**Background**

Laboratories and pilot production lines want a robot that drives itself to a bench, docks, and handles parts there among people. The product is a mobile manipulator: a self-driving vehicle with a control cabinet, a collaborative arm and a hand. A small robotics firm builds it to order, about 40 a year, mostly one to a customer. Customers' own technicians look after it.

The firm has a general metal workshop with machining, sheet work, welding and coating. Its regular suppliers cover castings, forgings, extrusions, plastic and rubber parts, printed parts, electronics and drives.

**Goals**

- Hold 4 kg in the hand, gripping ordinary objects that may be slightly oily.
- Reach 800 mm from the arm's base axis over benches 750 to 1,000 mm high.
- Carry 100 kg on the vehicle's deck while the arm works.
- Drive at 0.8 m/s or more, shift sideways, and turn on the spot within a 1 m circle.
- Run five hours at an average of 500 W, and recharge itself at a dock.
- Let a technician exchange one arm joint without dismantling the others, or a wheel's motor without lifting off the cabinet.

**Constraints**

- Vehicle without arm: at most 850 x 750 mm. Complete robot: at most 230 kg.
- Indoor floors, up to 10 mm out of plane between the wheels; 10 to 35 °C.
- Supply 50 V nominal.
- Operator controls 0.8 to 1.1 m above the floor.
- It stops before reaching a person at travelling speed, and on touch where it must drive up close. Electrical equipment and stops to IEC 60204-1.
- Tool mounting face to ISO 9409-1-50-4-M6, so that customers can fit their own tools.

**Design reasoning**

## What the loads ask

The worst arm pose is a straight one, held level. The gripped object's centre lies 348 mm beyond the last wrist's centre and 40 mm off the hand's axis, so up to 377 mm from wrist 1's axis (√((104 + 40)² + 348²)). From the shoulder that is 425 + 392 + 377 = 1,194 mm, so 4 kg alone asks 47 N m. With arm and hand, I estimate 113 N m.

The robot is estimated at 180 kg; detailed parts could bring it to 206 kg. With 100 kg on deck and the arm out to one side, the worst wheel carries an estimated 145 kg.

## Moving sideways without swaying

| Choice | Taken | Alternative | Why it loses |
|---|---|---|---|
| Drive | four mecanum wheels | two driven wheels and castors | cannot shift sideways at a bench |
| | | steered wheels | each needs a second motor, and must turn 90° first |
| Floor contact | one fixed axle, one rocking | rigid frame | on a 10 mm dip one wheel hangs free and the base skews |
| | | springs | see below |
| Arm joint | radial screws into a hidden flange | outside bolt circle | a Ø116 joint grows to about Ø136 |
| Person detection | two 270° scanners at opposite corners | one scanner | leaves a blind side |

Four equal springs share a 10 mm dip, 2.5 mm each, so to stay loaded they can have at most 440 N / 2.5 mm = 176 N/mm. The stretched arm shifts 116 N a wheel, or 0.66 mm up on one side and down on the other. At 1,194 mm the hand then moves 3 mm. Wheels that still have to drive over the dip need softer springs, and the hand sways more.

The rocking axle turns ±2° on a Ø16 pin, which gives 17 mm over the 486 mm track. Two friction dampers steady it: 4 faces x 515 N x 0.3 x 0.1215 m = 75 N m. Shoulder screws set the spring length, so the force needs no adjusting.

## A gap for the scanners

The cabinet stands on four posts inside a pedestal, 70 mm above the skirt. The scanners look out through this gap. Ribs under the floor lead the posts' loads towards the cabinet's corners.

The arm stands within 10 mm of the centre, where it loads the wheels most evenly. The sloping console fills the front of the deck. Behind the arm's riser a strip 222 mm deep stays free for cargo.

## Six joints from two modules

Three large joints share one module and three wrist joints another. Each has a frameless motor, hollow strain wave reducer, brake, two encoders and a driver board. Rated torque is motor torque x ratio x 0.7.

| Axis | Needed, N m | Rated / peak, N m |
|---|---|---|
| Base | acceleration only | 140 / 200 |
| Shoulder | 113 (estimate) | 140 / 200 |
| Elbow | 55 (estimate) | 140 / 200 |
| Wrist 1 | 20.3 (estimate) | 21 / 37 |
| Wrist 2 | less than wrist 1: lever 350 mm, not 377 | 21 / 37 |
| Wrist 3 | 4 kg at 40 mm: 1.6 | 21 / 37 |
| Wheel | 310 kg at 1 m/s²: 5.8 | 12 / 34 |
| Finger's first bend | palm down, 13 N at 40 mm: 0.52; hand pointing down, at 60 mm: 0.78; aslant between them, at 72 mm: 0.94 | 0.7 |

The brakes hold 1.3 x 160 = 208 N m and 0.28 x 120 = 34 N m. Both are below the reducers' peaks of 229 and 37 N m, but friction in the reducers raises the load at which a brake slips; tests must show that no reducer is overloaded first.

At the shoulder, wrist 1 and wrist 2, the neighbouring housing slides over a flange on the output. Cone-point screws bear on one flank of their seats, 0.4 mm off centre, and wedge the flange onto a ledge. At the shoulder, ten screws of 4 kN press with about 27 kN. Friction of 0.2 at 41 mm radius holds 220 N m, above the joint's 200 N m peak. The small joints hold 43 N m against 37. The friction is assumed, and the shoulder's brake slips only at 208 N m or more; what the dowel and the screws' cones add to the 220 N m must be worked out before release. The elbow parts under its cap.

## A hand that wraps

Three fingers and a thumb have sixteen identical geared actuators. In a wrap grasp, three fingers share 39 N, 13 N each. With the palm down, the object's centre lies at most 40 mm to the side of their first bending joints. With the hand pointing down that lever is 60 mm, which asks 0.78 N m; aslant between the two it is √(40² + 60²) = 72 mm, which asks 0.94 N m. Both are more than the 0.7; there palm and thumb must share the load by friction. Oil can take that friction away, so the actuators must give more than 0.94 N m; if they grow heavier or draw more current, wrist 1 and the hand's supply must be worked out again. Rubber faces the palm, the long finger links and the tips. Between fingertips alone, I expect only about 1.3 kg.

## Pieces at forty a year

No shape repeats often enough to need hard tooling, apart from casting patterns and a simple rubber mould. Flat blanks, rolled corners and shared parts do most of the work.

| Pieces | Material | Process and what it asks |
|---|---|---|
| Chassis, stands, axle bridges, floor, roof | S235 | laser, some bends, weld; tenons locate the stands |
| Skirt, shells, doors, console | DC01, mostly 2 mm | laser; corners rolled to R73 outside |
| Motor plates | S235, 6 mm | laser |
| Posts; pivot pin | 11SMnPb30; stainless 303 | turn |
| Deck | 6061-T6, 12 mm | laser, drill, tap |
| Seven arm castings | A356 | sand cast round one core; walls 5 and 4 mm, three milled faces |
| Output flanges | 7075-T6 | turn, drill in a jig |
| Link tubes, collars, riser, foot | 6061-T6 | turn; tubes bonded and cross-dowelled |
| Joint caps, bands, palm shell, tip cores | PA12 | powder print |
| Finger forks; knuckles | 6061-T6; 6063-T6 | mill; saw from angle |
| Palm and fork pads; tip pads | NBR | laser; mould |

Bought parts include wheels, gearmotors and drives, reducers, motors, brakes, encoders, hand actuators, scanners, cameras, battery, controllers, hinges and locks.

## Power, stops and cables

A 50 V, 70 Ah battery slides onto a blind-mate socket. Charging contacts stay dead until the robot is docked. Two contactors in series feed the drives. A separate rail keeps the hand gripping after they drop.

From 1 m/s, braking at 1 m/s² takes 0.5 m of the scanners' 0.8 m field. Response time and measuring error must fit into the other 0.3 m, which is still to be worked out. At the dock the field is off and speed is held to 0.1 m/s. A 40 ms response and braking take 4 + 5 = 9 mm of the bumper's 13. That leaves 4 mm for the travel before it switches and for the squeezed rubber; if the supplier's curve shows more, the bumper must be thicker or the speed lower. The dock's contacts reach at least 48 mm over the bumper's end to meet the robot's.

Loose cores run through each hollow joint from board to board. Their plugs lie on top of the boards, under the caps. Each wheel motor has one cable to its drive. Each door's cable hangs in a free loop beside its hinge.

Four fans move 256 m³/h in free air. If all 500 W warmed that air, it would rise by 6 °C; real flow is lower.

## Assembly and service

Weld and paint the frames. Fit axles, wheels, drives and posts, then bumper and skirt. Add the cabinet, deck and console. Build the joint modules on the bench, join the arm, mount it and add the hand. Electrical plate, battery, doors and panels go in last.

To change a gearmotor, remove the bumper, one skirt end and side, and the wheel. Pull its plug and undo six screws; it comes out sideways with its lead.

## Check against the brief

| Target | Verdict |
|---|---|
| 4 kg in the hand | missed with the hand pointing down or aslant, where an oily object asks up to 0.94 N m of the fingers' 0.7; to be tested with stronger finger actuators: on estimated masses wrist 1 has 3% in hand, and the fingers' torque suffices by calculation only with the palm down |
| 800 mm reach | met, barely: 810 mm with the arm stretched and straight fingers pointing down onto the 1,000 mm bench |
| 100 kg on deck | 145 kg on a wheel rated 150; to be tested |
| 0.8 m/s, sideways | met: 127 rpm on Ø150 gives 1.0 m/s |
| 1 m turning circle | met: 931 mm over the bumper, with arm and hand held upright |
| Five hours at 500 W | met when new, 6.3 h with 10% kept for the way to the dock; not yet shown when aged, to be tested: 50 V x 70 Ah = 3,500 Wh; aged to 80%, and with the same 10% kept, 2,520 Wh / 500 W = 5.0 h. The cells' loss at 10 °C must still be taken off; if it is more than 0.8%, the battery must be replaced before it has aged that far. With 50 Ah it would last 5.0 h only when new and run flat. The case of 380 x 400 x 104 mm has room for 14 x 14 cells of 5 Ah, Ø21 x 70, in one layer; they weigh 14 of the battery's 22 kg |
| Self-charging | provided; docking to be tested |
| Vehicle size | met: 760 x 654 mm over the bumper, of 850 x 750 allowed |
| 230 kg | met on estimate: 180 to 206 kg; to be weighed |
| 10 mm floor error | met: 17 mm |
| 50 V | met: the battery gives 50 V nominal and 59 V at most; the drives take 60 V |
| Tool face | met: screws, recess, pin and rim fit; the rim is turned to the standard's Ø63 over 8 mm, for tools that centre on it |
| Controls 0.8 to 1.1 m | met: about 0.89 to 1.01 m |
| Joint and wheel-motor exchange | met by layout |
| Stopping, IEC 60204-1 | to be tested, as are the electrical equipment's bonding, insulation and functions. At the ends, signal lights, stop guards and charging socket would stand up to 27 mm beyond a bumper as close as at the sides, and might touch a person first. There the bumper, which switches only once pressed in, reaches 27 + 13 = 40 mm further out; tests must include a person leaning towards the cabinet |
| 10 to 35 °C | to be tested |

Weak spots:

- At 180 kg, the stance and dampers resist an estimated 185 + 75 = 260 N m, where a full-speed arm swing may ask 265. The axle could slip, so tests must set the arm's speed limit. With 100 kg on deck and 145 kg on one wheel, the other wheel of that axle keeps only about 310 / 2 - 145 = 10 kg, so a lower limit must be worked out for that load.
- The arm's supply does not let every axis reach its peak at once, so moves are planned for 18 A at most.
- The hand has no brakes, and may drop its load if all power fails. Its actuators must have self-locking gears, with a way to open the fingers by hand. Such gears lose at least half the motor's power, so whether actuators of over 0.94 N m still fit the fingers must be checked.
- A dead robot takes an estimated 340 N to push. This stays open: it needs a way to free the wheel brakes without the battery, or the buyer must say whether two people can always be called.

The model that follows still has finger actuators of 0.7 N m that do not lock themselves. They could hurt someone, so they hold up its release.

design.py (build123d, millimetres) builds the pieces and their assembly, and ends with product, the parts list, where each made piece names the folder of its shop programs. Its other words: bodies: what moves as one, the first standing still; joins: how the copies of a body hold; joints: a tree, each at 0 in the pose drawn; flexible: thin and springy; stops: copies that meet at the end of a range; couples: gears, screws, belts and cables; rolls: how it runs on the floor; cables: drawn only; order: each copy with the way it comes from, and how far; show: about six seconds of the product at work; along: threaded on before the wire is fixed; carries: the load of its use; yearly: how many are made in a year; spec: the ratings, loads, sizes and flows of such a product; drives: what moves each axis; tools: tool points with their payload. Part 1 of 6:

FILE: design.py
"""Mobile manipulator: mecanum base, control cabinet, six-axis collaborative arm and four-digit hand."""

import math
from collections import namedtuple
from types import SimpleNamespace

from build123d import *


PITCH = {2: 0.4, 2.5: 0.45, 3: 0.5, 4: 0.7, 5: 0.8, 6: 1, 8: 1.25, 10: 1.5}  # metric coarse
CLEAR = {2: 2.4, 2.5: 2.9, 3: 3.4, 4: 4.5, 5: 5.5, 6: 6.6, 8: 9, 10: 11}  # ISO 273, medium
UP = (Align.CENTER, Align.CENTER, Align.MIN)
DOWN = (Align.CENTER, Align.CENTER, Align.MAX)
BOND = 0.1  # play on the diameter of a bonded seat
TIGHT = 0.02  # interference of a press fit
LEAD, SHORT_LEAD = 0.5, 0.3  # lead-in chamfers
SLIP = 0.02  # play of a dowel in the piece that comes off
CLINCH = {3: (4.2, 6.3, 1.5), 4: (5.4, 7.9, 2)}  # self-clinching nuts: hole, body, height
WASHERS = {4: (16, 4.3, 1.2), 5: (10, 5.3, 1), 6: (12, 6.4, 1.6), 12: (37, 13, 3)}  # outside, bore, thickness; M4 and M12 are of the large series
CONE_POINT = {4: (1.5, 2), 6: (2.25, 3)}  # ISO 4027 set screws: length of the 90 degree point, key
FLOAT, FLOAT_HOLE = 2.5, 9  # room for a weldment's scatter, and the hole that gives it to an M4 screw

Holes = namedtuple("Holes", "face spots d depth blind", defaults=[False])  # the face looks out of the metal


def ring_of(pcd, count, start=0):
    return [polar(pcd / 2, start + 360 * k / count) for k in range(count)]


def polar(radius, angle):
    return radius * math.cos(math.radians(angle)), radius * math.sin(math.radians(angle))


def grid(xs, ys):
    return [(x, y) for x in xs for y in ys]


def both(size):
    return -size, size


def top_at(z):
    return Plane.XY.offset(z)


def under(z):
    """A face that looks down; its y runs against the piece's."""
    return Plane((0, 0, z), x_dir=(1, 0, 0), z_dir=(0, 0, -1))


def flipped(spots):
    return [(x, -y) for x, y in spots]


# ---------------------------------------------------------------- outline of base and cabinet
HALF_X, HALF_Y, CORNER_R = 325, 312, 73
ARC_X, ARC_Y = HALF_X - CORNER_R, HALF_Y - CORNER_R
SHEET, BACKING = 2, 3  # covers, and the frames behind their edges
SEAM, DOOR_R = 0.8, 2
CABLE_HOLE = 10
FRONT = Plane((0, -HALF_Y, 0), x_dir=(1, 0, 0), z_dir=(0, -1, 0))  # outer faces: x to the right, y up
RIGHT = Plane((HALF_X, 0, 0), x_dir=(0, 1, 0), z_dir=(1, 0, 0))
REAR = Plane((0, HALF_Y, 0), x_dir=(-1, 0, 0), z_dir=(0, 1, 0))
LEFT = Plane((-HALF_X, 0, 0), x_dir=(0, -1, 0), z_dir=(-1, 0, 0))

# ---------------------------------------------------------------- base
CHASSIS_Z, CHASSIS_T, CHASSIS_INSET = 33, 8, 3
CHASSIS_TOP = CHASSIS_Z + CHASSIS_T
SKIRT_Z, SKIRT_TOP = 58, 163
SKIRT_JOINT = 174  # hairline joints between ends and sides
SKIRT_NOTCH = (200, 4)  # in the lower edge of each side
SKIRT_SCREW_Z, SKIRT_SIDE_SCREW, SKIRT_END_SCREW = 72, 166, 147
CLEAT_W, CLEAT_T, CLEAT_FOOT, CLEAT_LEG = 24, 4, 26, 42
LAP_W, LAP_Z = 52, (62, SKIRT_TOP - SHEET - SEAM)  # plates behind the skirt's joints
TOP_SIDE_SCREWS, TOP_END_SCREW, TOP_TAB_W, TOP_TAB_L, TOP_TAB_HOLE = (156, 176), 72, 16, 46, 38.5  # screws in the skirt's top, and the tabs that take them
TOP_TABS = [face.location * Plane((u, SKIRT_TOP - SHEET, -inset), x_dir=(0, 0, -1), z_dir=(0, 1, 0)).location
            for face, inset, spots in ((RIGHT, SHEET, both(TOP_END_SCREW)), (FRONT, SHEET + CLEAT_T, TOP_SIDE_SCREWS), (REAR, SHEET + CLEAT_T, [-u for u in TOP_SIDE_SCREWS])) for u in spots]
BUMPER_Z, BUMPER_H, BUMPER_OUT = 33, 24, 15
BUMPER_REACH = 40  # its ends stand that much further out, ahead of signal lights, stop guards and charging socket
CARRIER_OUT, BUMPER_LEAD = 2, (40, 47)  # the band that carries the bumper
TAB_W, TAB_L, TAB_HOLE = 30, 30, 17
LONG_TAB_W = 60  # two of these bear a foot on the bumper's end
TAB_PLACES = [face.location * Plane((u, CHASSIS_Z, 0), x_dir=(0, 0, -1), z_dir=(0, 1, 0)).location for face, spots in ((RIGHT, both(100)), (LEFT, both(100)), (FRONT, [0]), (REAR, [0])) for u in spots]
STRIP_Z, STRIP_H = 123, 22
PEDESTAL_X, PEDESTAL_Y, PEDESTAL_R = 245, 230, 30
PEDESTAL_CLEAT_Y = both(100)
CHARGE_W, CHARGE_H, CHARGE_Z = 190, 70, 114
CONTACT_ROWS, CONTACT_L, CONTACT_H, CONTACT_T, CONTACT_PITCH = both(19), 96, 16, 7, 19
SOCKET_AT, SOCKET_FLANGE, SOCKET_D, SOCKET_OUT, SOCKET_HOLE = (163, 122), 50, 38, 42, 32
CLEAT_HOLE = SKIRT_SCREW_Z - CHASSIS_TOP
WHEEL_D, WHEEL_W, AXLE_X, WHEEL_Y = 150, 66, 205, 243
AXLE_Z = WHEEL_D / 2
ROLLERS, ROLLER_D, ROLLER_L, ROLLER_PIN = 9, 26, 60, 8
BRIDGE_T, BRIDGE_R, BRIDGE_W, BRIDGE_Y, BRIDGE_TOP, BRIDGE_LOW = 6, 8, 104, 198, 65, -32  # about the axle
CHEEK_T, CHEEK_H, GUSSET, WASHER_D, WASHER_T = 4, 36, 50, 30, 4
BRIDGE_WEB = BRIDGE_TOP - BRIDGE_T
GEARBOX, GEARBOX_PILOT, GEARBOX_PCD, GEARMOTOR_L = 60, 50, 70, 176  # 60 frame servo gearbox
MOTOR_PLATE_W, MOTOR_PLATE_TOP, MOTOR_PLATE_T, LEG_SLOT = 100, 50, 6, GEARBOX + 0.6  # a gearmotor comes out sideways on its plate
MOTOR_PLATE_SPOTS, MOTOR_WINDOW_Y = grid(both(42), (-22, 10, 42)), 70
OUTLET_W, OUTLET_H, OUTLET_Z = 14, 12, (-66, -94)  # the angled outlet on top of a gearmotor; its lead leaves toward the tail
OUTLET_NOTCH, OUTLET_NOTCH_L, MOTOR_LEAD_Y = OUTLET_W + 4, 26, 80  # its way through the bridge's leg, and where the lead turns off under the cheek
WHEEL_SHAFT, WHEEL_COLLAR, WHEEL_KEY, WHEEL_SEAT, WHEEL_HUB_L = 20, 25, 6, 14, 40  # DIN 6885 key 6 x 6
STAND_T, STAND_W, STAND_X, BRIDGE_SLOT = 12, 120, 42, 9
TENON_Y, TENON_W, TENON_L, TENON_PLAY = both(30), 20, 7, (0.5, 0.4)  # tenons set each stand in slots of the chassis for welding
ROCK, ROCK_ARM, ROCK_HORN, STAND_WINDOW = 2, 96, 14, (30, 50)  # the outer stand's horns stop the rocking axle
ROCK_GAP = round(ROCK_ARM * math.tan(math.radians(ROCK)), 2)
WING_Y, WING_ROOT, WING_TIP = 186, 32, 14  # the inner stands reach out beside the posts
PIVOT_D, PIVOT_BLOCK_W, PIVOT_BLOCK_H, PIVOT_END_PLAY = 16, 40, 80, 0.5
BUSH_D, BUSH_L, BUSH_FLANGE, BUSH_FLANGE_T = 22, 16, 28, 3  # ISO 2795 flanged bush
SHIM_D, SHIM_T = 22, 1  # DIN 988; rings of 0.5 to 1.5 are picked to leave the end play
PIVOT_BLOCK_L = 2 * (STAND_X - BUSH_FLANGE_T - SHIM_T) - STAND_T - PIVOT_END_PLAY
BLOCK_SCREW, BLOCK_PIN, BLOCK_PIN_DEPTH = (22, 10), 8, 14  # screws on one diagonal, dowels on the other
# Two friction dampers, each with two faces under 515 N, hold the rocking axle with 75 N m; 174 N m or more of the robot's weight make it follow the floor
DAMPER_Y, DAMPER_Z, LINING_D, LINING_T = 112, BRIDGE_TOP - CHEEK_H / 2, 36, 3
SHOULDER_SCREW = SimpleNamespace(d=12, long=20, thread=10, thread_l=16, neck=(7.9, 3), head=(18, 8), key=6)  # ISO 7379; its shoulder sets the springs' length
WELD_NUT = (17, 8)  # DIN 928
BLADE_W, BLADE_T, BLADE_FOOT, BLADE_SLOT, BLADE_SCREWS, BLADE_FOOT_SLOT = 44, 3, 26, (23, 18), grid([16], both(12)), 8.5
BLADE_X, BLADE_EYE = AXLE_X + BRIDGE_W / 2 + CHEEK_T + LINING_T, AXLE_Z + DAMPER_Z - CHASSIS_TOP
DISC_SPRINGS, DISC_D, DISC_BORE, DISC_T = 7, 25, 12.2, 0.7  # DIN 2093 C 25, pressed down by half from a rise of 0.9
DISC_RISE = (SHOULDER_SCREW.long - 2 * LINING_T - BLADE_T - WASHERS[SHOULDER_SCREW.d][2]) / DISC_SPRINGS - DISC_T
POST_D, POST_SPOTS = 25, grid(both(130), both(180))
DRIVE_SPOTS, DRIVE_SIZE = grid(both(60), both(85)), (76, 110, 36)
MONITOR_AT = (20, -230)  # the wheels' speed monitor has the case of a drive
SCANNER_AT, SCANNER_D, SCANNER_H, SCANNER_HEAD = (263, 250), 76, 76, (78, 84, 18)
SCANNER_LEADS = grid([-28], both(8))  # safety outputs with field inputs and supply, and Ethernet

# ---------------------------------------------------------------- cabinet
SHELL_Z, FLOOR_Z, PLATE_T, SEAM_Z, DECK_T = 233, 247, 6, 843, 12
FLOOR_TOP, ROOF_Z, DECK_TOP = FLOOR_Z + PLATE_T, SEAM_Z - PLATE_T, SEAM_Z + DECK_T
TUBE, TUBE_WALL, UPRIGHT_X, UPRIGHT_Y = 30, 2, 270, 257
RAIL_L, RAIL_T, RAIL_Z, BEAM_Y = 2 * UPRIGHT_X - TUBE, 8, (410, 775), (-100, 120)
RIB_Y, RIB_T, RIB_HALF, RIB_H, RIB_TIP = 204, 5, 236, 45, 15  # ribs under the floor lead the posts' loads to the corners
FRONT_HALF, FRONT_DOOR_Z = 213, 373
SIDE_HALF, SIDE_DOOR_Z, SIDE_DOOR_TOP, SIDE_PANEL_TOP = 190, 385, 820, 352
LAP = 15  # of the frames behind an edge
PANEL_SCREW_Z, PANEL_SCREW_IN, REAR_SCREW_Z = (261, 342), 6, (560, 810)
FRONT_HINGE_Z, SIDE_HINGE_Z = (446, 762), (426, 772)
FRONT_LOCK, SIDE_LOCK = (171, 605), (152, 602)
DOOR_HINGE = SimpleNamespace(long=34, leaf=15, thick=5, knuckle=9, rise=6.5, spots=grid([8], both(9)), swing=191)
HATCH_HINGE = SimpleNamespace(long=26, leaf=15, thick=2, knuckle=5, rise=4, spots=grid([9], both(7)), swing=184)
LOCK_D, LOCK_HEAD, LOCK_L, LOCK_PLUG, LOCK_REACH = 19, 26, 12, 12, 34
LOCK_SQUARE_END, CAM_PROUD = -LOCK_L - 2, 0.2  # the cam stands proud of the plug's square, so that screw and washer clamp it
FAN, FAN_T, FAN_SQUARE, FAN_HOLE, FAN_EYE, GUARD_T = 80, 25, 71.5, 76, 4.3, 1.5  # standard 80 mm fan
FAN_SPOTS = grid(both(89), (503, 713))
PLUG_AT, PLUG_D = (61, 330), 25
TOWER_Z, TOWER_H, TOWER_W, TOWER_OUT, LENS_W, LENS_H, LENS_Z, LENS_BACK = 714, 184, 86, 38, 76, 24, (34, 2, -30), 10
VOICE_AT, VOICE_SIZE = (-138, 295), (76, 82, 14)
CAMERA_Z, CAMERA_SIZE = 275, (88, 24, 26)
BATTERY_SIZE, BATTERY_FRONT, SLIDE_X, SLIDE_W, SLIDE_H = (380, 400, 104), -280, 170, 20, 12
BATTERY_BACK = BATTERY_FRONT + BATTERY_SIZE[1]
SLIDE_RAMP, BATTERY_LEAD, BATTERY_FOOT, BATTERY_FOOT_T = 60, 5, 24, 3
GRIP_W, HANDLE_Z, HANDLE_OUT, HANDLE_BAR, HANDLE_ROOM = 120, 76, 20, 10, 50  # room for a whole hand
GUIDE_Y, GUIDE_L, GUIDE_T, GUIDE_LIP = -120, 300, 3, 30  # two guides steer the battery and hold it down
GUIDE_X, GUIDE_H = BATTERY_SIZE[0] / 2 + 1.5, SLIDE_H + BATTERY_SIZE[2] + 1
BATTERY_PULL, PLUNGER_X, PLUNGER_D, PLUNGER_THREAD, PLUNGER_PIN, PLUNGER_LIFT = 180, 174, 10, 17, 5, 5  # an M10 x 1 plunger stops it short of tipping
RELAY_AT, RELAY_SIZE = (-110, 245), (60, 50, 55)
DOCK_X, DOCK_SIZE, DOCK_FOOT, DOCK_T = -80, (64, 20, 92), 45, 4  # the socket that the battery slides into
DOCK_PINS, DOCK_PIN_D, DOCK_PIN_L = grid(both(22), [20]), 8, 20
DOCK_POLES, POLE_D, POLE_L = grid(both(16), [70]), 8, 14
FLOOR_WAY, FLOOR_WAY_D = (0, 170), 60
CLIP_Z, CLIP_IN, CLIP_RISE, LOOP_Z = 640, 45, 5, 500  # clips of a door's cable, and the foot of its loop
ELECTRIC = Plane((0, UPRIGHT_Y - TUBE / 2 - SHEET, 0), x_dir=(1, 0, 0), z_dir=(0, -1, 0))
ELECTRIC_W, ELECTRIC_Z, ELECTRIC_TOP, DIN_Z, DIN_L = 380, 390, 800, 722, 360
BOXES = {"Arm controller": ((0, 490), (300, 130, 130)), "Computer": ((-85, 605), (160, 80, 55)), "Converter 24 V": ((90, 605), (120, 80, 50))}
MODULES = {"Breaker": (-158, 36), "Contactor": (-115, 45), "Safety controller": (-12, 60), "Converter 12 V": (40, 36),
           "Network switch": (76, 30), "Radio": (110, 32), "Terminal block": (154, 50)}  # place and width on the rail
MODULE_H, MODULE_OUT, FLANGE_W, FLANGE_T = 76, 70, 12, 2
PORTS = {"Arm controller": 4, "Computer": 9, "Converter 24 V": 4, "Contactor": 1, "Safety controller": 24, "Converter 12 V": 1, "Network switch": 5, "Radio": 3, "Charge relay": 1,
         "Speed monitor": 5}
PORT_PITCH, PORT_OUT, DRIVE_PORT_Z, DRIVE_PORT_Y = (10, 8), 6, 20, 40

# ---------------------------------------------------------------- console
LIP_Z, CONSOLE_TOP, SLOPE_ANGLE, CONSOLE_BACK = 863, 1021, 55, -33
SLOPE = Plane((0, -HALF_Y, LIP_Z), x_dir=(1, 0, 0), z_dir=(0, *polar(1, 90 + SLOPE_ANGLE)))
SLOPE_RISE = math.tan(math.radians(SLOPE_ANGLE))
RIDGE_Y = -HALF_Y + (CONSOLE_TOP - LIP_Z) / SLOPE_RISE
NOTCH_HALF, NOTCH_DEPTH = 60, 40
SCREEN_AT, SCREEN_SIZE, SCREEN_GLASS = (-182, 112), (200, 134), (154, 88)
HATCH_AT, HATCH_SIZE, HATCH_HINGE_X, HATCH_LOCK_V = (21, 106), (112, 146), both(34), 152
SWITCH_AT, SWITCH_SIZE, PLATE_SHEET = (202, 114), (160, 130), 1.5
BUTTON_SPOTS, KEY_SPOTS, LAMP_SPOT = grid((-45, 0, 45), [-35]), grid(both(45), [21]), (0, 21)
BUTTON_D, KEY_D, LAMP_D, PANEL_PLAY = 19, 22, 12, 0.3  # IEC 60947-5-1 panel holes
STOP_Y, STOP_Z, STOP_PLATE, STOP_GUARD_D, STOP_GUARD_W, STOP_GUARD_H, STOP_HEAD = -121, 932, (144, 130), 80, 62, 36, 38
ANTENNA_SPOTS, ANTENNA_SIZE = grid(both(236), [-108]), (118, 100, 2)
CONSOLE_CLEAT_Y, STOP_WINDOW = (-215, -90), (60, 60)

# ---------------------------------------------------------------- arm
ARM_Y, SHOULDER_Z, UPPER_ARM, FOREARM = 10, 1116, 425, 392
SHOULDER_ANGLE, ELBOW_ANGLE, WRIST_ANGLE = 47, -80, -89
FOOT_Z, FOOT_D, FOOT_RIM, FOOT_FLARE, FOOT_PCD, FOOT_BORE, FOOT_POCKET = 962, 160, 9, 52, 138, 116, 16
FOOT_PIN_SPOT, CAST_R = polar(FOOT_PCD / 2, 45), 2.5
SPOT_FACE = 1.5  # cast stock round the milled seats of the screw heads
UPPER_TUBE, FORE_TUBE, TUBE_GAUGE = 88.9, 76.1, 3
UPPER_SEAT, FORE_SEAT, WRIST_SEAT, SEAT_L, CROSS_PIN_Z = 88, 75, 71, 20.2, 10  # turned ends of the tubes; two dowels clock each bonded collar
SEAL_T, SEAL_GAP = 4, 3.4  # black rubber ring between a collar and its housing, and the gap that it is squeezed into
COLLAR_BAND, COLLAR_L, COLLAR_FLOOR, COLLAR_STEP, COLLAR_FLARE = 17, 35, 15, 4, 20
CROSS_PIN_IN = 2.5  # a cross dowel stands this far into its tube, and so under the flare
WRIST_BAND, WRIST_COLLAR_L = 10, 30
ELBOW_END, ELBOW_CAP_H, ELBOW_CAP_IN, ELBOW_FIELD = 64, 16, 10, (22, 60, 0.6)
TOOL_FACE = 88
TOOL_PCD, TOOL_RECESS, TOOL_RECESS_DEPTH, TOOL_PIN, TOOL_PIN_DEPTH = 50, 31.5, 5, 6, 7  # ISO 9409-1-50-4-M6
TOOL_RIM, TOOL_RIM_L = 63, 8  # some tools centre on the rim
RUN_GAP, HOOP_PLAY = 0.5, 0.3
GASKET_T, GASKET = 1.5, 1  # closed-cell EPDM sponge, and the gap that it is squeezed into

# A joint's outside: r round both axes, end and branch from their crossing, the cap's plane cut above it.
LARGE = SimpleNamespace(name="Large", r=58, end=68, branch=72.5, top=61, top_r=48, top_edge=6, cut=10, wall=5, cap_wall=2.5,
                        cap_screw=3, cap_spot=(36, 49), cap_grip=4, cap_thread=5, hoop=7)
SMALL = SimpleNamespace(name="Small", r=39, end=48, branch=50.5, top=44, top_r=31, top_edge=5, cut=7, wall=4, cap_wall=2,
                        cap_screw=2, cap_spot=(25, 32), cap_grip=4, cap_thread=4, hoop=5)
# Its module, measured from the reducer's seat toward the cap
vars(LARGE).update(seat=16, plate=8, branch_bore=30, flange_d=107, flange_pcd=97, flange_screw=4, flange_thread=9, count=8,
                   out=15, out_d=76, out_pcd=57, out_screw=5, out_thread=8, body_d=86, body_l=22, input_l=26, input_pcd=32, pilot_d=22,
                   stator_d=70, air_d=51, rotor_bore=40, stack_z=33, stack=18, winding=5, rim=2, screw=3, shaft_bore=16, tube_d=14, tube_wall=2,
                   sleeve_d=85, sleeve_l=44, sleeve_pcd=77.5, sleeve_screw=4, bearing=(20, 32, 7), brake_d=68, brake_l=17, brake_pcd=60, brake_thread=8,
                   ring_d=34, ring_l=4, standoff=20, board_d=76, lead_d=5, pin=4, pin_depth=5, flat=0.6, head_seat=10,
                   wave=(31.6, 26.4, 0.4), tube_bearing=(12, 18, 4), collar_d=28, collar_l=4.5, ring_bore=24, ring_hub=20, set_screw=(2.5, 4), reader_h=13.5, reader_grip=10)
vars(SMALL).update(seat=12, plate=5, branch_bore=18, flange_d=72, flange_pcd=65, flange_screw=3, flange_thread=7, count=6,
                   out=10, out_d=48, out_pcd=40, out_screw=3, out_thread=5, body_d=58, body_l=16, input_l=19, input_pcd=20, pilot_d=13,
                   stator_d=45, air_d=33, rotor_bore=26, stack_z=23, stack=12, winding=3.5, rim=1.5, screw=2.5, shaft_bore=9, tube_d=8, tube_wall=1.2,
                   sleeve_d=57, sleeve_l=30, sleeve_pcd=51, sleeve_screw=3, bearing=(12, 21, 5), brake_d=44, brake_l=11, brake_pcd=38, brake_thread=5,
                   ring_d=20, ring_l=3, standoff=15, board_d=55.5, lead_d=3.5, pin=3, pin_depth=4, flat=0.4, head_seat=7,
                   wave=(20.6, 17, 0.25), tube_bearing=(7, 11, 3), collar_d=17, collar_l=3.5, ring_bore=15, ring_hub=13, set_screw=(2, 3), reader_h=10.5, reader_grip=8)
# Where the arm parts from outside: a housing's socket slides over a flange on the output before it, and radial cone-point screws in its wall wedge the flange onto a ledge.
# They are tightened crosswise in two rounds: M6 to 5 N m (4 kN each, 27 kN on the ledge), M4 to 1.5 N m (1.8 kN each, 8 kN on the ledge)
vars(LARGE).update(socket_d=92, ledge=5, ledge_bore=72, radial_count=10, radial_z=10, radial_screw=6, radial_l=12, band=14.5)
vars(SMALL).update(socket_d=60, ledge=4, ledge_bore=48, radial_count=7, radial_z=6.8, radial_screw=4, radial_l=8, band=11)
CONE_OFFSET, CONE_PILOT, CONE_PILOT_DEPTH = 0.4, 1.5, 4  # each cone seat lies that much further from the ledge than its screw, which so bears on one flank only
THROAT, RADIAL_GAP, SOCKET_PLAY = 90, 45, 0.06  # the throat's angle on a branch's face; the screws keep that far from it
BAND_T, BAND_GAP, BAND_RUN_OUT, BAND_GRIP = 1.6, 30, 6, 0.1  # a sprung band covers the screws; it lies in a rebate that runs out on each side of the throat
# Its harness: loose cores in rings, and both their plugs lying on top of the driver board, where a finger reaches them with the cap off
ARM_LOOM, WRIST_LOOM = [(9, 1.5, 2.3), (4, 1.2, 0.9)], [(8, 1.2, 1.6)]  # number, diameter and ring of the cores
vars(LARGE).update(board_hole=12, board_slot=6.5, plug_r=28, plug_angle=215, branch_plug=(0, 22.5), plug_turns=(90, 0), plug_z=3.7, lane=46, rest_angle=188,
                   pegs=grid(both(6.85), [1.7]), peg_d=3)  # Micro-Fit 3.0, 14 ways
vars(SMALL).update(board_hole=7.5, board_slot=5, plug_r=19.5, plug_angle=210, branch_plug=(4.5, 18), plug_turns=(180, 180), plug_z=3.5, lane=32, rest_angle=233,
                   pegs=grid([3.67], both(3.75)), peg_d=1.7, loop=[(-14, 18), (-7, 32)])  # Nano-Fit, 8 ways
WAVE_ROOM, WAVE_H, BEARING_FLOAT, RING_GAP = 1.5, 1.7, 0.3, 0.5
# Its drive: the motor's continuous torque times the ratio, less 30% lost in the reducer; the driver limits the peak to what the reducer bears
vars(LARGE).update(motor=1.25, ratio=160, peak=200, speed=180)
vars(SMALL).update(motor=0.25, ratio=120, peak=37, speed=225)
EFFICIENCY = 0.7
BOARD_T, BOARD_SLOT = 1.6, 171  # a slot at this angle lets a driver board come off the harness
LARGE.board_notches, SMALL.board_notches = [], [38, 142]  # angles at which a board's rim gives way to the cap's screw tubes and the gasket's lugs
BOARD_NOTCH, BOARD_NOTCH_R = 1.5, 10
for j in (LARGE, SMALL):
    j.recess = j.out - j.hoop - RUN_GAP  # the output stands this far into the next piece
    j.floor = j.branch - j.recess
    j.offset = j.end + j.out + j.floor
    j.stack_end = j.stack_z + j.stack
    j.sleeve_end = j.body_l + j.sleeve_l
    j.bearing_z = j.sleeve_end - j.bearing[2]
    j.wall_z = j.bearing_z - 1.5
    j.lining_z = j.sleeve_end + WAVE_ROOM + 2
    j.brake_end = j.sleeve_end + j.brake_l
    j.hub_d = j.bearing[0] - 1
    j.flat_x, j.flat_z = j.hub_d / 2 - j.flat, j.sleeve_end + 1  # the flat that turns the brake's hub
    j.collar_z = j.brake_end + RING_GAP
    j.shaft_end = j.collar_z + j.collar_l
    j.ring_z = (j.shaft_end + RING_GAP, j.shaft_end + 2 * RING_GAP + j.ring_l)
    j.tube_end = j.ring_z[1] + 2 * j.ring_l
    j.out_back = j.out_thread + 2 - j.out
    j.board_z = j.brake_end + j.standoff
    j.reader_r = j.ring_d / 2 + 0.5
    j.lead_spot = polar(j.stator_d / 2 - j.rim - j.lead_d / 2 - 1, 0)
    j.brake_plug, j.reader_plug, j.tool_plug = polar(j.brake_pcd / 2, 130), polar(j.board_d / 2 - 4.5, 248), (-9.5, 8.5)  # sockets on the driver board
    j.cap_stop = CLEAR[j.cap_screw] + 1.6
    j.top_plug = polar(j.plug_r, j.plug_angle)
    j.plugs = [(j.top_plug, j.plug_angle + j.plug_turns[0]), (j.branch_plug, j.plug_turns[1])]
    j.socket_pin, j.radial_grip = polar((j.socket_d + j.ledge_bore) / 4, THROAT), j.r - BAND_T - j.socket_d / 2
    j.radial_angles = [THROAT + RADIAL_GAP + k * (360 - 2 * RADIAL_GAP) / (j.radial_count - 1) for k in range(j.radial_count)]
    j.cone_seats = [Plane((*polar(j.socket_d / 2, angle), CONE_OFFSET - j.radial_z), x_dir=(0, 0, 1), z_dir=(*polar(1, angle), 0)) for angle in j.radial_angles]
    j.cone_mouth, j.radial_thread = j.radial_screw + 2 * CONE_OFFSET, j.radial_l - CONE_POINT[j.radial_screw][0]
    j.cap_face = Plane((0, -j.cut / 2, j.cut / 2), x_dir=(1, 0, 0), z_dir=(0, -1, 1))
    j.oval = (j.r, round(math.sqrt(2) * (j.r - j.cut / 2)))  # half axes of the opening
    j.branch_face = Plane((0, j.branch, 0), x_dir=(1, 0, 0), z_dir=(0, 1, 0))
    j.radial_holes = [Holes(Plane(j.branch_face.location * seat.offset(j.radial_grip).location), [(-CONE_OFFSET, 0)], j.radial_screw, j.radial_grip + 0.5) for seat in j.cone_seats]
    j.out_spots = ring_of(j.out_pcd, j.count, 180 / j.count)
    j.flange_spots = ring_of(j.flange_pcd, j.count, 180 / j.count)
    j.out_pin, j.flange_pin = (-j.out_pcd / 2, 0), (-j.flange_pcd / 2, 0)  # dowels that clock the joint
    j.cap_holes = Holes(j.cap_face, grid(both(j.cap_spot[0]), both(j.cap_spot[1])), j.cap_screw, j.cap_thread + 0.5, True)
    j.seat_holes = Holes(under(-j.end), j.flange_spots, j.flange_screw, j.flange_thread + 1, True)
    j.out_holes = Holes(under(-j.out), j.out_spots, j.out_screw, j.out_thread + 1)
    j.input_holes = Holes(top_at(j.input_l), ring_of(j.input_pcd, 3), j.screw, 7)
    j.back_holes = Holes(top_at(j.body_l), ring_of(j.sleeve_pcd, 4, 45), j.sleeve_screw, 8)
    j.brake_holes = Holes(top_at(j.sleeve_end), ring_of(j.brake_pcd, 3, 90), j.screw, j.sleeve_end - j.wall_z)
    j.standoff_holes = Holes(top_at(j.brake_end), ring_of(j.brake_pcd, 3, 30), j.screw, 7)
    j.rest_holes = j.standoff_holes._replace(spots=[polar(j.brake_pcd / 2, j.rest_angle)])  # a fourth post steadies the board beside its slot
    j.reader_holes = Holes(top_at(j.brake_end), [(-j.reader_r - j.screw - 0.5, y) for y in both(j.screw + 0.5)], j.screw, j.brake_l - 6.4)
    j.collar_holes = Holes(Plane.YZ.shift_origin((0, 0, j.collar_z + j.collar_l / 2)).offset(j.collar_d / 2), [(0, 0)], j.set_screw[0], j.collar_d / 2 - j.flat_x)
    j.ring_holes = Holes(Plane.YZ.shift_origin((0, 0, 1.5 * j.ring_l)).offset(j.ring_hub / 2), [(0, 0)], *j.set_screw)

# ---------------------------------------------------------------- hand: y along the fingers from the tool face, z toward its back
ADAPTER_D, ADAPTER_FLANGE, ADAPTER_T, ADAPTER_L, ADAPTER_BORE, PALM_Y = 34, 63, 8, 127, 16, 94
ADAPTER_HOLLOW, ADAPTER_HOLLOW_L, DRILL_POINT = 25, 86, 118
PALM_T, PALM_WALL = 4, 2
PALM_PAD_T, PALM_PAD_CORNER, PALM_PAD_Y, FORK_PAD = 2, (17, 230), 190, (29, 18, 1.5)  # rubber on the faces that grip
PALM_ROWS = [(76, -25, 25, -21, 25, 2.1), (96, -33, 32, -19, 34, 2.3), (130, -47, 43, -15, 43, 2.7),
             (170, -57, 52, -12, 52, 3.1), (210, -59, 55, -10, 55, 3.6), (250, -57, 55, -8, 51, 4)]  # y, x from and to, z from and to, fullness
PALM_FRONT, PALM_SLANT = 230, 18
FINGER_ROOTS = [(-38, 282), (0, 275), (38, 268)]
FINGER_TWIST, FINGER_BENDS = 15, [(10, 10, 8), (10, 30, 32), (12, 30, 32)]
KNUCKLE_BACK, KNUCKLE_L, KNUCKLE_H, KNUCKLE_T, KNUCKLE_LEAD_Z, KNUCKLE_LEAD_D = 32, 30, 45, 5, 30, 6
THUMB_ROOT, THUMB_REACH, THUMB_POSE, THUMB_LINK_T = (-33, 212), 55, (16, 24, 68, -2), 3
SERVO_R, SERVO_L, SERVO_FROM, SERVO_TO = 12, 20, -12, 11
HORN_X, HORN_D, SERVO_SPOTS, SERVO_SCREW = 13, 16, grid(both(5), [0]), 2.5
SHORT_FORK, LONG_FORK, EAR_T, FORK_CLEAR, IDLER_D = 18, 34, 2.5, 14, 4
TIP_L, TIP_BASE, TIP_SPLIT, TIP_SKIN = 38, 4, 3.2, 3.5
SENSOR, SENSOR_Y, SENSOR_LEAD_Z = 6, 14, 5.5
TIP_SPOTS, TIP_SCREW = grid(both(6.2), [6.4]), 2  # a fingertip comes off from its back
HAND_BOARD_AT, HAND_BOARD_SIZE, HAND_STANDOFF = (0, 192), (60, 56), 8
HAND_PLUG, HAND_SOCKETS = (0, -21.5), [(-21.5, 15), (-14.5, 23.5), (0, 23.5), (14.5, 23.5)]  # on the board; the thumb is first
PALM_BOSSES = grid(both(30), [146]) + grid(both(38), [184])

# ---------------------------------------------------------------- threaded holes: tapped, or with a clinch nut behind thin sheet
CHASSIS_HOLES = Holes(top_at(CHASSIS_TOP), [(x, y + v) for x, y in [*DRIVE_SPOTS, MONITOR_AT] for v in both(DRIVE_SIZE[1] / 2 + FLANGE_W / 2)], 4, CHASSIS_T)
CARRIER_HOLES = Holes(under(CHASSIS_Z), flipped([tuple((place * Pos(TAB_HOLE, 0, 0)).position)[:2] for place in TAB_PLACES]), 5, CHASSIS_T)
CLEAT_HOLES = Holes(Plane.YZ, [(0, CLEAT_HOLE)], 4, CLEAT_T)
LAP_HOLES = Holes(Plane.XY, [(0, SKIRT_SCREW_Z)], 4, CLEAT_T)
TOP_TAB_HOLES = Holes(Plane.XY, [(TOP_TAB_HOLE, 0)], 3, BACKING)
DOCK_HOLES = Holes(top_at(FLOOR_TOP), grid([DOCK_X + x for x in both(22)], [BATTERY_BACK + DOCK_FOOT - 10]), 5, PLATE_T)
STAND_HOLES = Holes(top_at(BRIDGE_WEB), grid([0], both(40)), 6, 12, True)
BLOCK_HOLES = Holes(top_at(BRIDGE_WEB), [(side * BLOCK_SCREW[0], side * BLOCK_SCREW[1]) for side in both(1)], 8, 16, True)
BLOCK_PINS = flipped(BLOCK_HOLES.spots)
BLADE_HOLES = Holes(top_at(CHASSIS_TOP), [(BLADE_X + u, y + v) for y in both(DAMPER_Y) for u, v in BLADE_SCREWS], 5, CHASSIS_T)
PIVOT_HOLES = Holes(top_at(2 * STAND_X + STAND_T), [(0, 0)], 6, 14, True)
POST_HOLES = [Holes(face, [(0, 0)], 10, 22, True) for face in (under(0), top_at(FLOOR_Z - CHASSIS_TOP))]
GEARBOX_HOLES = Holes(Plane.XY, ring_of(GEARBOX_PCD, 4, 45), 5, 12)
LEG_HOLES = [Holes(Plane((0, side * BRIDGE_Y, 0), x_dir=(-side, 0, 0), z_dir=(0, side, 0)), MOTOR_PLATE_SPOTS, 5, BRIDGE_T) for side in (1, -1)]
SHAFT_HOLES = Holes(top_at(WHEEL_SEAT + WHEEL_HUB_L - 1), [(0, 0)], 6, 14)
CONTACT_HOLES = Holes(Plane.XY, grid(both(CONTACT_L / 2 - 6), CONTACT_ROWS), 3, BACKING)
SOCKET_HOLES = Holes(RIGHT, [(SOCKET_AT[0] + u, SOCKET_AT[1] + v) for u, v in grid(both(19), both(19))], 3, SHEET)
SCANNER_HOLES = Holes(Plane.XY, grid([-12], both(34)), 5, 12)
FRONT_FRAME_HOLES = Holes(Plane.XY, grid(both(FRONT_HALF - PANEL_SCREW_IN), PANEL_SCREW_Z + REAR_SCREW_Z), 3, BACKING)
SIDE_FRAME_HOLES = Holes(Plane.XY, grid(both(SIDE_HALF - PANEL_SCREW_IN), PANEL_SCREW_Z) + [(0, PANEL_SCREW_Z[1])], 3, BACKING)
DECK_HOLES = Holes(under(SEAM_Z), flipped(grid(both(110), (-60, 80)) + grid(both(290), (40, 200)) + grid(both(110), [285])), 5, 7, True)
RISER_HOLES = [Holes(face, ring_of(FOOT_PCD, 4), 8, 20, True) for face in (under(0), top_at(FOOT_Z - DECK_TOP))]
SLIDE_HOLES = Holes(under(0), flipped(grid([0], (40, BATTERY_SIZE[1] - 40))), 5, SLIDE_H)
LATCH_HOLES = Holes(top_at(FLOOR_TOP), grid(both(120), [BATTERY_FRONT + 10 - BATTERY_FOOT]), 5, PLATE_T)
RELAY_HOLES = Holes(top_at(FLOOR_TOP), [(RELAY_AT[0], RELAY_AT[1] + v) for v in both(RELAY_SIZE[1] / 2 + FLANGE_W / 2)], 4, PLATE_T)
RAIL_HOLES = Holes(Plane.XZ.offset(TUBE / 2), grid(both(ELECTRIC_W / 2 - 14), [0]), 4, RAIL_T)
BOX_HOLES = {name: Holes(Plane.XY, [(at[0] + u, at[1] + v) for u, v in grid(both(size[0] / 2 + FLANGE_W / 2), both(size[1] / 2 - 10))], 4, SHEET) for name, (at, size) in BOXES.items()}
DIN_HOLES = Holes(Plane.XY, grid(both(DIN_L / 2 - 30), [DIN_Z]), 4, SHEET)
FAN_HOLES = Holes(Plane.XY, grid(both(FAN_SQUARE / 2), both(FAN_SQUARE / 2)), 4, FAN_T)
TOWER_HOLES = Holes(under(0), grid([0], both(60)), 4, 10)
VOICE_HOLES = Holes(under(0), grid(both(25), [0]), 3, 8)
CAMERA_HOLES = Holes(Plane.XZ.offset(CAMERA_SIZE[1] / 2), grid(both(22), [-CAMERA_SIZE[2] + 9]), 3, 6)
DOOR_HINGE_HOLES = Holes(under(0), DOOR_HINGE.spots, 3, DOOR_HINGE.thick - 0.5)
LOCK_HOLES = Holes(under(LOCK_SQUARE_END), [(0, 0)], 4, 8)
HATCH_EDGE = HATCH_AT[1] - HATCH_SIZE[1] / 2
HATCH_HOLES = [Holes(face, [(HATCH_AT[0] + x + v, HATCH_EDGE + side * u) for x in HATCH_HINGE_X for u, v in HATCH_HINGE.spots], 3, SHEET) for face, side in ((SLOPE, -1), (Plane.XY, 1))]
SCREEN_SPOTS = grid(both(SCREEN_SIZE[0] / 2 + 9), both(45))
STOP_SPOTS = grid(both(STOP_PLATE[0] / 2 - 7), both(STOP_PLATE[1] / 2 - 7))
STOP_FACES = [face.shift_origin((face.origin.X, STOP_Y, STOP_Z)) for face in (RIGHT, LEFT)]
STOP_HOLES = [Holes(face, STOP_SPOTS, 3, SHEET) for face in STOP_FACES]
COLLAR_HOLES = Holes(under(0), LARGE.out_spots, LARGE.out_screw, COLLAR_FLOOR)
WRIST_COLLAR_HOLES = Holes(under(0), SMALL.out_spots, SMALL.out_screw, WRIST_BAND)
FLANGE_L = TOOL_FACE - SMALL.end - SMALL.hoop - RUN_GAP
FLANGE_GRIP = 11
TOOL_HOLES = Holes(under(-FLANGE_L), ring_of(TOOL_PCD, 4, 45), 6, 10, True)
TOOL_PIN_SPOT = (TOOL_PCD / 2, 0)
TOOL_SOCKET_Z, TOOL_SOCKET_ANGLE, TOOL_LEAD_D = -12, 300, 4
TOOL_SOCKET_HOLES = Holes(Plane((*polar(SMALL.r, TOOL_SOCKET_ANGLE), TOOL_SOCKET_Z), x_dir=(0, 0, 1), z_dir=(*polar(1, TOOL_SOCKET_ANGLE), 0)), [(0, 0)], 8, 9, True)
ADAPTER_HOLES = Holes(Plane.XZ.rotated((0, 0, 180)), [(x, z) for x in both(12.5) for z in (PALM_Y + 8, ADAPTER_L - 8)], 4, 7, True)
HORN_HOLES = Holes(Plane((HORN_X, 0, 0), x_dir=(0, 1, 0), z_dir=(1, 0, 0)), SERVO_SPOTS, SERVO_SCREW, 4.5)
SERVO_HOLES = Holes(Plane((0, SERVO_L, 0), x_dir=(1, 0, 0), z_dir=(0, 1, 0)), SERVO_SPOTS, SERVO_SCREW, 5)
TIP_HOLES = SERVO_HOLES._replace(spots=flipped(TIP_SPOTS), d=TIP_SCREW)
IDLER_HOLES = Holes(Plane((0.2 - HORN_X, 0, 0), x_dir=(0, 1, 0), z_dir=(-1, 0, 0)), [(0, 0)], SERVO_SCREW, 5)
HAND_BOARD_SPOTS = grid(both(HAND_BOARD_SIZE[0] / 2 - 4), both(HAND_BOARD_SIZE[1] / 2 - 4))
KNUCKLE_HOLES = Holes(under(0), flipped(grid(both(7), [KNUCKLE_T / 2 - KNUCKLE_BACK])), SERVO_SCREW, 7, True)
PALM_HOLES = Holes(Plane.XY, [(HAND_BOARD_AT[0] + x, HAND_BOARD_AT[1] + y) for x, y in HAND_BOARD_SPOTS], 2.5, PALM_T)


# ================================================================ features
def half_section(*points):
    """The (radius, z) outline of a round piece."""
    with BuildSketch(Plane.XZ) as section:
        Polygon(*points, align=None)
    return section.sketch


def drill(face, spots, d, depth):
    with Locations(face), Locations(*spots):
        Cylinder(d / 2, depth, align=DOWN, mode=Mode.SUBTRACT)


def tap(holes):
    """Threads stand at their major diameter; a blind hole's tap drill goes two pitches deeper."""
    drill(holes.face, holes.spots, holes.d, holes.depth)
    if holes.blind:
        drill(holes.face, holes.spots, holes.d - PITCH[holes.d], holes.depth + 2 * PITCH[holes.d])


def clinch(holes):
    drill(holes.face, holes.spots, CLINCH[holes.d][0], holes.depth)


def pin_hole(face, spot, d, depth):
    """A reamed blind hole; the drill goes a little further."""
    drill(face, [spot], d, depth)
    drill(face, [spot], round(d - 0.2, 1), depth + 0.5)


def lead_in(face, d, size=LEAD):
    """Chamfers the mouth of a bore in the middle of the face."""
    with Locations(face):
        Cone(d / 2, d / 2 + size, size, align=DOWN, mode=Mode.SUBTRACT)


def pierce(spots, d):
    """Round holes in the sketch at hand."""
    with Locations(*spots):
        Circle(d / 2, mode=Mode.SUBTRACT)


def window(at, size, radius=1):
    with Locations(at):
        RectangleRounded(*size, radius, mode=Mode.SUBTRACT)


def between(x0, x1, y0, y1, mode=Mode.ADD):
    with Locations(((x0 + x1) / 2, (y0 + y1) / 2)):
        Rectangle(abs(x1 - x0), abs(y1 - y0), mode=mode)


def block(x0, x1, y0, y1, z0, z1, mode=Mode.ADD):
    with Locations(((x0 + x1) / 2, (y0 + y1) / 2, (z0 + z1) / 2)):
        Box(abs(x1 - x0), abs(y1 - y0), abs(z1 - z0), mode=mode)


def disc(d, z0, z1, mode=Mode.ADD):
    with Locations((0, 0, z0)):
        Cylinder(d / 2, z1 - z0, align=UP, mode=mode)


def plan(inset=0, mode=Mode.ADD, reach=0):
    """The outline that base and cabinet share; its ends can reach further out."""
    RectangleRounded(2 * (HALF_X + reach - inset), 2 * (HALF_Y - inset), CORNER_R - inset, mode=mode)


def moved(spots, by):
    return [(x + by[0], y + by[1]) for x, y in spots]


def spots_of(place, face, spots):
    """Where holes of a placed piece lie, seen from above."""
    return [tuple(round(v, 3) for v in (place * face.location * Pos(*spot)).position)[:2] for spot in spots]


def make_ring(outer, bore, z0, z1):
    with BuildPart() as ring:
        disc(outer, z0, z1)
        disc(bore, z0, z1, Mode.SUBTRACT)
    return ring.part


# ================================================================ fasteners
CAP_HEAD = {2: (3.8, 1.5), 2.5: (4.5, 2), 3: (5.5, 2.5), 4: (7, 3), 5: (8.5, 4), 6: (10, 5), 8: (13, 6), 10: (16, 8)}  # ISO 4762: head, key
BUTTON_HEAD = {2.5: (4.7, 1.4, 1.5), 3: (5.7, 1.65, 2), 4: (7.6, 2.2, 2.5)}  # ISO 7380: head, height, key


def hexagon(across, z0, z1, mode=Mode.ADD):
    with BuildSketch(top_at(z0)) as flats:
        RegularPolygon(across / 2, 6, major_radius=False)
    extrude(flats.sketch, amount=z1 - z0, mode=mode)


def make_cap_screw(d, length):
    head, key = CAP_HEAD[d]
    with BuildPart() as screw:
        disc(d, -length, 0)
        disc(head, 0, d)
        hexagon(key, 0.45 * d, d, Mode.SUBTRACT)
    return screw.part


def make_button_screw(d, length):
    head, height, key = BUTTON_HEAD[d]
    with BuildPart() as screw:
        revolve(half_section((0, -length), (d / 2, -length), (d / 2, 0), (head / 2, 0), (head / 2, 0.2 * height), (0.4 * head, 0.65 * height), (0.65 * key, height), (0, height)), Axis.Z)
        hexagon(key, 0.35 * height, height, Mode.SUBTRACT)
    return screw.part


def make_cone_point_screw(d, length):
    cone, key = CONE_POINT[d]
    with BuildPart() as screw:
        disc(d, -length, 0)
        chamfer(screw.edges().sort_by(Axis.Z)[0], cone)
        hexagon(key, -0.6 * d, 0, Mode.SUBTRACT)
    return screw.part


def make_shoulder_screw():
    """The origin is where its shoulder seats."""
    s = SHOULDER_SCREW
    with BuildPart() as screw:
        disc(s.thread, -s.thread_l, -s.neck[1])
        disc(s.neck[0], -s.neck[1], 0)
        disc(s.d - SLIP, 0, s.long)
        disc(s.head[0], s.long, s.long + s.head[1])
        hexagon(s.key, s.long + s.head[1] / 2, s.long + s.head[1], Mode.SUBTRACT)
    return screw.part


def make_washer(d):
    outer, bore, thickness = WASHERS[d]
    return make_ring(outer, bore, 0, thickness)


def make_weld_nut():
    across, height = WELD_NUT
    with BuildPart() as nut:
        block(*both(across / 2), *both(across / 2), 0, height)
        Hole(SHOULDER_SCREW.thread / 2)
    return nut.part


def make_set_screw(d, length):
    with BuildPart() as screw:
        disc(d, -length, 0)
        chamfer(screw.edges().sort_by(Axis.Z)[0], d / 8)
        hexagon(d / 2 - 0.1, -0.4 * length, 0, Mode.SUBTRACT)
    return screw.part

def make_tapping_screw():
    with BuildPart() as screw:
        revolve(half_section((0, -13), (0.3, -13), (1.45, -10.7), (1.45, 0), (2.75, 0), (2.75, 1.4), (1.8, 2.4), (0, 2.4)), Axis.Z)
        for x, y in ((1.4, 0.3), (0.3, 1.4)):
            block(*both(x), *both(y), 1.1, 2.4, Mode.SUBTRACT)
    return screw.part


def make_nut(d, across, height):
    with BuildPart() as nut:
        hexagon(across, 0, height)
        Hole(d / 2)
    return nut.part


def make_lock_nut(d, across, height, overall):
    with BuildPart() as nut:
        hexagon(across, 0, height)
        disc(0.94 * across, height, overall)
        Hole(d / 2)
    return nut.part


def make_clinch_nut(d):
    shank, body, height = CLINCH[d]
    with BuildPart() as nut:
        disc(shank, -0.9, 0)
        disc(body, 0, height)
        Hole(d / 2)
    return nut.part


def make_stud():
    with BuildPart() as stud:
        disc(3, 0, 10)
    return stud.part


def make_standoff(d, length):
    with BuildPart() as standoff:
        hexagon(d + 2.5 if d == 3 else d + 1.5, 0, length)
        disc(d, -4, 0)
        disc(d, length - 6, length, Mode.SUBTRACT)
    return standoff.part


def make_dowel(d, length):
    with BuildPart() as pin:
        disc(d, 0, length)
        chamfer(pin.edges().filter_by(GeomType.CIRCLE), d / 10)
    return pin.part


def make_grommet(hole, length):
    """A flanged rubber sleeve that keeps a cable off the edge of its hole"""
    r = hole / 2 + 0.25
    with BuildPart() as grommet:
        revolve(half_section((r - 1.5, -length), (r - LEAD, -length), (r, LEAD - length), (r, 0), (r + 2, 0), (r + 2, 1.2), (r - 1, 1.2), (r - 1.5, 0.7)), Axis.Z)
    return grommet.part


def make_cable_clip():
    """Self-adhesive; the cable runs along y"""
    with BuildPart() as clip:
        block(*both(10), *both(10), 0, 1.5)
        block(*both(3.5), *both(4), 0, CLIP_RISE + 3.5)
        drill(Plane.XZ.offset(4), [(0, CLIP_RISE)], 4, 8)
    return clip.part


# ================================================================ base
def make_chassis():
    with BuildPart() as chassis:
        with BuildSketch(top_at(CHASSIS_Z)) as outline:
            plan(CHASSIS_INSET)
            for x, side in grid(both(AXLE_X), both(1)):
                window((x, side * HALF_Y), (WHEEL_D - 6, 2 * (HALF_Y - BRIDGE_Y - MOTOR_PLATE_T + 2)), 8)  # open, so that a wheel comes off sideways
                window((x, side * BRIDGE_Y), (BRIDGE_W + 8, 2 * (BRIDGE_Y - WING_Y - 2)), 4)
                window((x, side * (MOTOR_WINDOW_Y + WHEEL_Y) / 2), (GEARBOX + 4, WHEEL_Y - MOTOR_WINDOW_Y), 8)
            fillet([corner for corner in outline.vertices() if abs(corner.Y) > WHEEL_Y], 3)
            for y in both(230):
                window((0, y), (200, 110), 20)
            for x in both(290):
                window((x, 0), (40, 150), 10)
            window((0, 0), (220, 28), 10)
            with Locations(*grid([x + u for x in both(AXLE_X) for u in both(STAND_X)], TENON_Y)):
                Rectangle(STAND_T + TENON_PLAY[0], TENON_W + TENON_PLAY[1], mode=Mode.SUBTRACT)
            pierce(POST_SPOTS, CLEAR[10])
        extrude(amount=CHASSIS_T)
        tap(CHASSIS_HOLES)
        tap(CARRIER_HOLES)
        tap(BLADE_HOLES)
    return chassis.part


def make_cleat():
    with BuildPart() as cleat:
        with BuildSketch(Plane.XZ) as section:
            between(-CLEAT_FOOT, 0, 0, CLEAT_T)
            between(-CLEAT_T, 0, 0, CLEAT_LEG)
            fillet(section.vertices().sort_by_distance((0, 0, 0))[0], 2 * CLEAT_T)
            fillet(section.vertices().sort_by_distance((-CLEAT_T, CLEAT_T, 0))[0], CLEAT_T)
        extrude(amount=CLEAT_W / 2, both=True)
        tap(CLEAT_HOLES)
    return cleat.part


def make_stand(rocking, winged=False):
    """Carries an axle bridge; the origin is on the wheels' axis"""
    foot, top = CHASSIS_TOP - AXLE_Z, BRIDGE_WEB - ROCK_GAP * rocking
    with BuildPart() as stand:
        with BuildSketch(Plane.YZ) as outline:
            between(*both(STAND_W / 2), foot, top)
            for y in TENON_Y:
                between(y - TENON_W / 2, y + TENON_W / 2, foot - TENON_L, foot)
            if winged:
                half = [(WING_Y, foot), (WING_Y, foot + WING_TIP), (STAND_W / 2, foot + WING_ROOT)]
                Polygon(*half, *[(-y, z) for y, z in half[::-1]], align=None)
                fillet([corner for corner in outline.vertices() if abs(corner.Y - foot - WING_ROOT) < 0.1], 15)
            elif rocking:
                half = [(STAND_W / 2, foot), (ROCK_ARM, top - ROCK_HORN), (ROCK_ARM, top)]
                Polygon(*half, *[(-y, z) for y, z in half[::-1]], align=None)
                for y in both(ROCK_ARM / 2 - 6):
                    window((y, top - ROCK_HORN - STAND_WINDOW[1] / 2), STAND_WINDOW, 12)
            if rocking:
                pierce([(0, 0)], PIVOT_D)
            else:
                window((0, 10), (STAND_W / 2, 44), 12)
        extrude(amount=STAND_T / 2, both=True)
        if not rocking:
            tap(STAND_HOLES)
    return stand.part


def make_bridge():
    inner = BRIDGE_Y - BRIDGE_T
    with BuildPart() as bridge:
        with BuildSketch(Plane.YZ):
            RectangleRounded(2 * BRIDGE_Y, 2 * BRIDGE_TOP, BRIDGE_R + BRIDGE_T)
            RectangleRounded(2 * inner, 2 * BRIDGE_WEB, BRIDGE_R, mode=Mode.SUBTRACT)
            between(*both(BRIDGE_Y), -BRIDGE_TOP, BRIDGE_LOW, Mode.SUBTRACT)
        extrude(amount=BRIDGE_W / 2, both=True)
        with BuildSketch(Plane.XZ), Locations((0, BRIDGE_LOW)):  # a gearmotor passes through each leg
            RectangleRounded(LEG_SLOT, LEG_SLOT - 2 * BRIDGE_LOW, 3)
        extrude(amount=BRIDGE_Y, both=True, mode=Mode.SUBTRACT)
        with BuildSketch(), Locations(*grid([0], both(BRIDGE_Y))):  # its outlet and lead pass through a notch that runs right through the bend
            SlotOverall(2 * OUTLET_NOTCH_L, OUTLET_NOTCH, rotation=90)
        extrude(amount=BRIDGE_TOP, mode=Mode.SUBTRACT)
        for holes in LEG_HOLES:
            tap(holes)
        drill(top_at(BRIDGE_TOP), BLOCK_HOLES.spots, CLEAR[8], BRIDGE_T)
        drill(top_at(BRIDGE_TOP), BLOCK_PINS, BLOCK_PIN + SLIP, BRIDGE_T)
        drill(top_at(BRIDGE_TOP), moved(STAND_HOLES.spots, (STAND_X, 0)), CLEAR[6], BRIDGE_T)
        with BuildSketch(top_at(BRIDGE_TOP)), Locations(*moved(STAND_HOLES.spots, (-STAND_X, 0))):  # slots take up the stands' spacing
            SlotOverall(BRIDGE_SLOT, CLEAR[6])
        extrude(amount=-BRIDGE_T, mode=Mode.SUBTRACT)
    return bridge.part


def make_motor_plate():
    """It holds a gearmotor by its pilot, and is screwed to a leg of the bridge from outside"""
    with BuildPart() as plate:
        with BuildSketch() as outline:
            between(*both(MOTOR_PLATE_W / 2), BRIDGE_LOW, MOTOR_PLATE_TOP)
            fillet(outline.vertices(), 5)
            pierce([(0, 0)], GEARBOX_PILOT + 0.3)
            pierce(GEARBOX_HOLES.spots + MOTOR_PLATE_SPOTS, CLEAR[5] + 0.5)
        extrude(amount=MOTOR_PLATE_T)
    return plate.part


def make_cheek():
    """One on each edge makes the bridge a channel, and braces the legs that carry the wheels"""
    edge = BRIDGE_TOP - CHEEK_H
    half = [(BRIDGE_Y, -BRIDGE_TOP), (BRIDGE_Y, edge - GUSSET), (BRIDGE_Y - BRIDGE_T, edge - GUSSET), (BRIDGE_Y - BRIDGE_T - GUSSET, edge)]
    with BuildPart() as cheek:
        with BuildSketch(Plane.YZ):
            RectangleRounded(2 * BRIDGE_Y, 2 * BRIDGE_TOP, BRIDGE_R + BRIDGE_T)
            Polygon(*half, *[(-y, z) for y, z in half[::-1]], align=None, mode=Mode.SUBTRACT)
            pierce(grid(both(DAMPER_Y), [DAMPER_Z]), SHOULDER_SCREW.thread + 0.2)
        extrude(amount=CHEEK_T / 2, both=True)
    return cheek.part
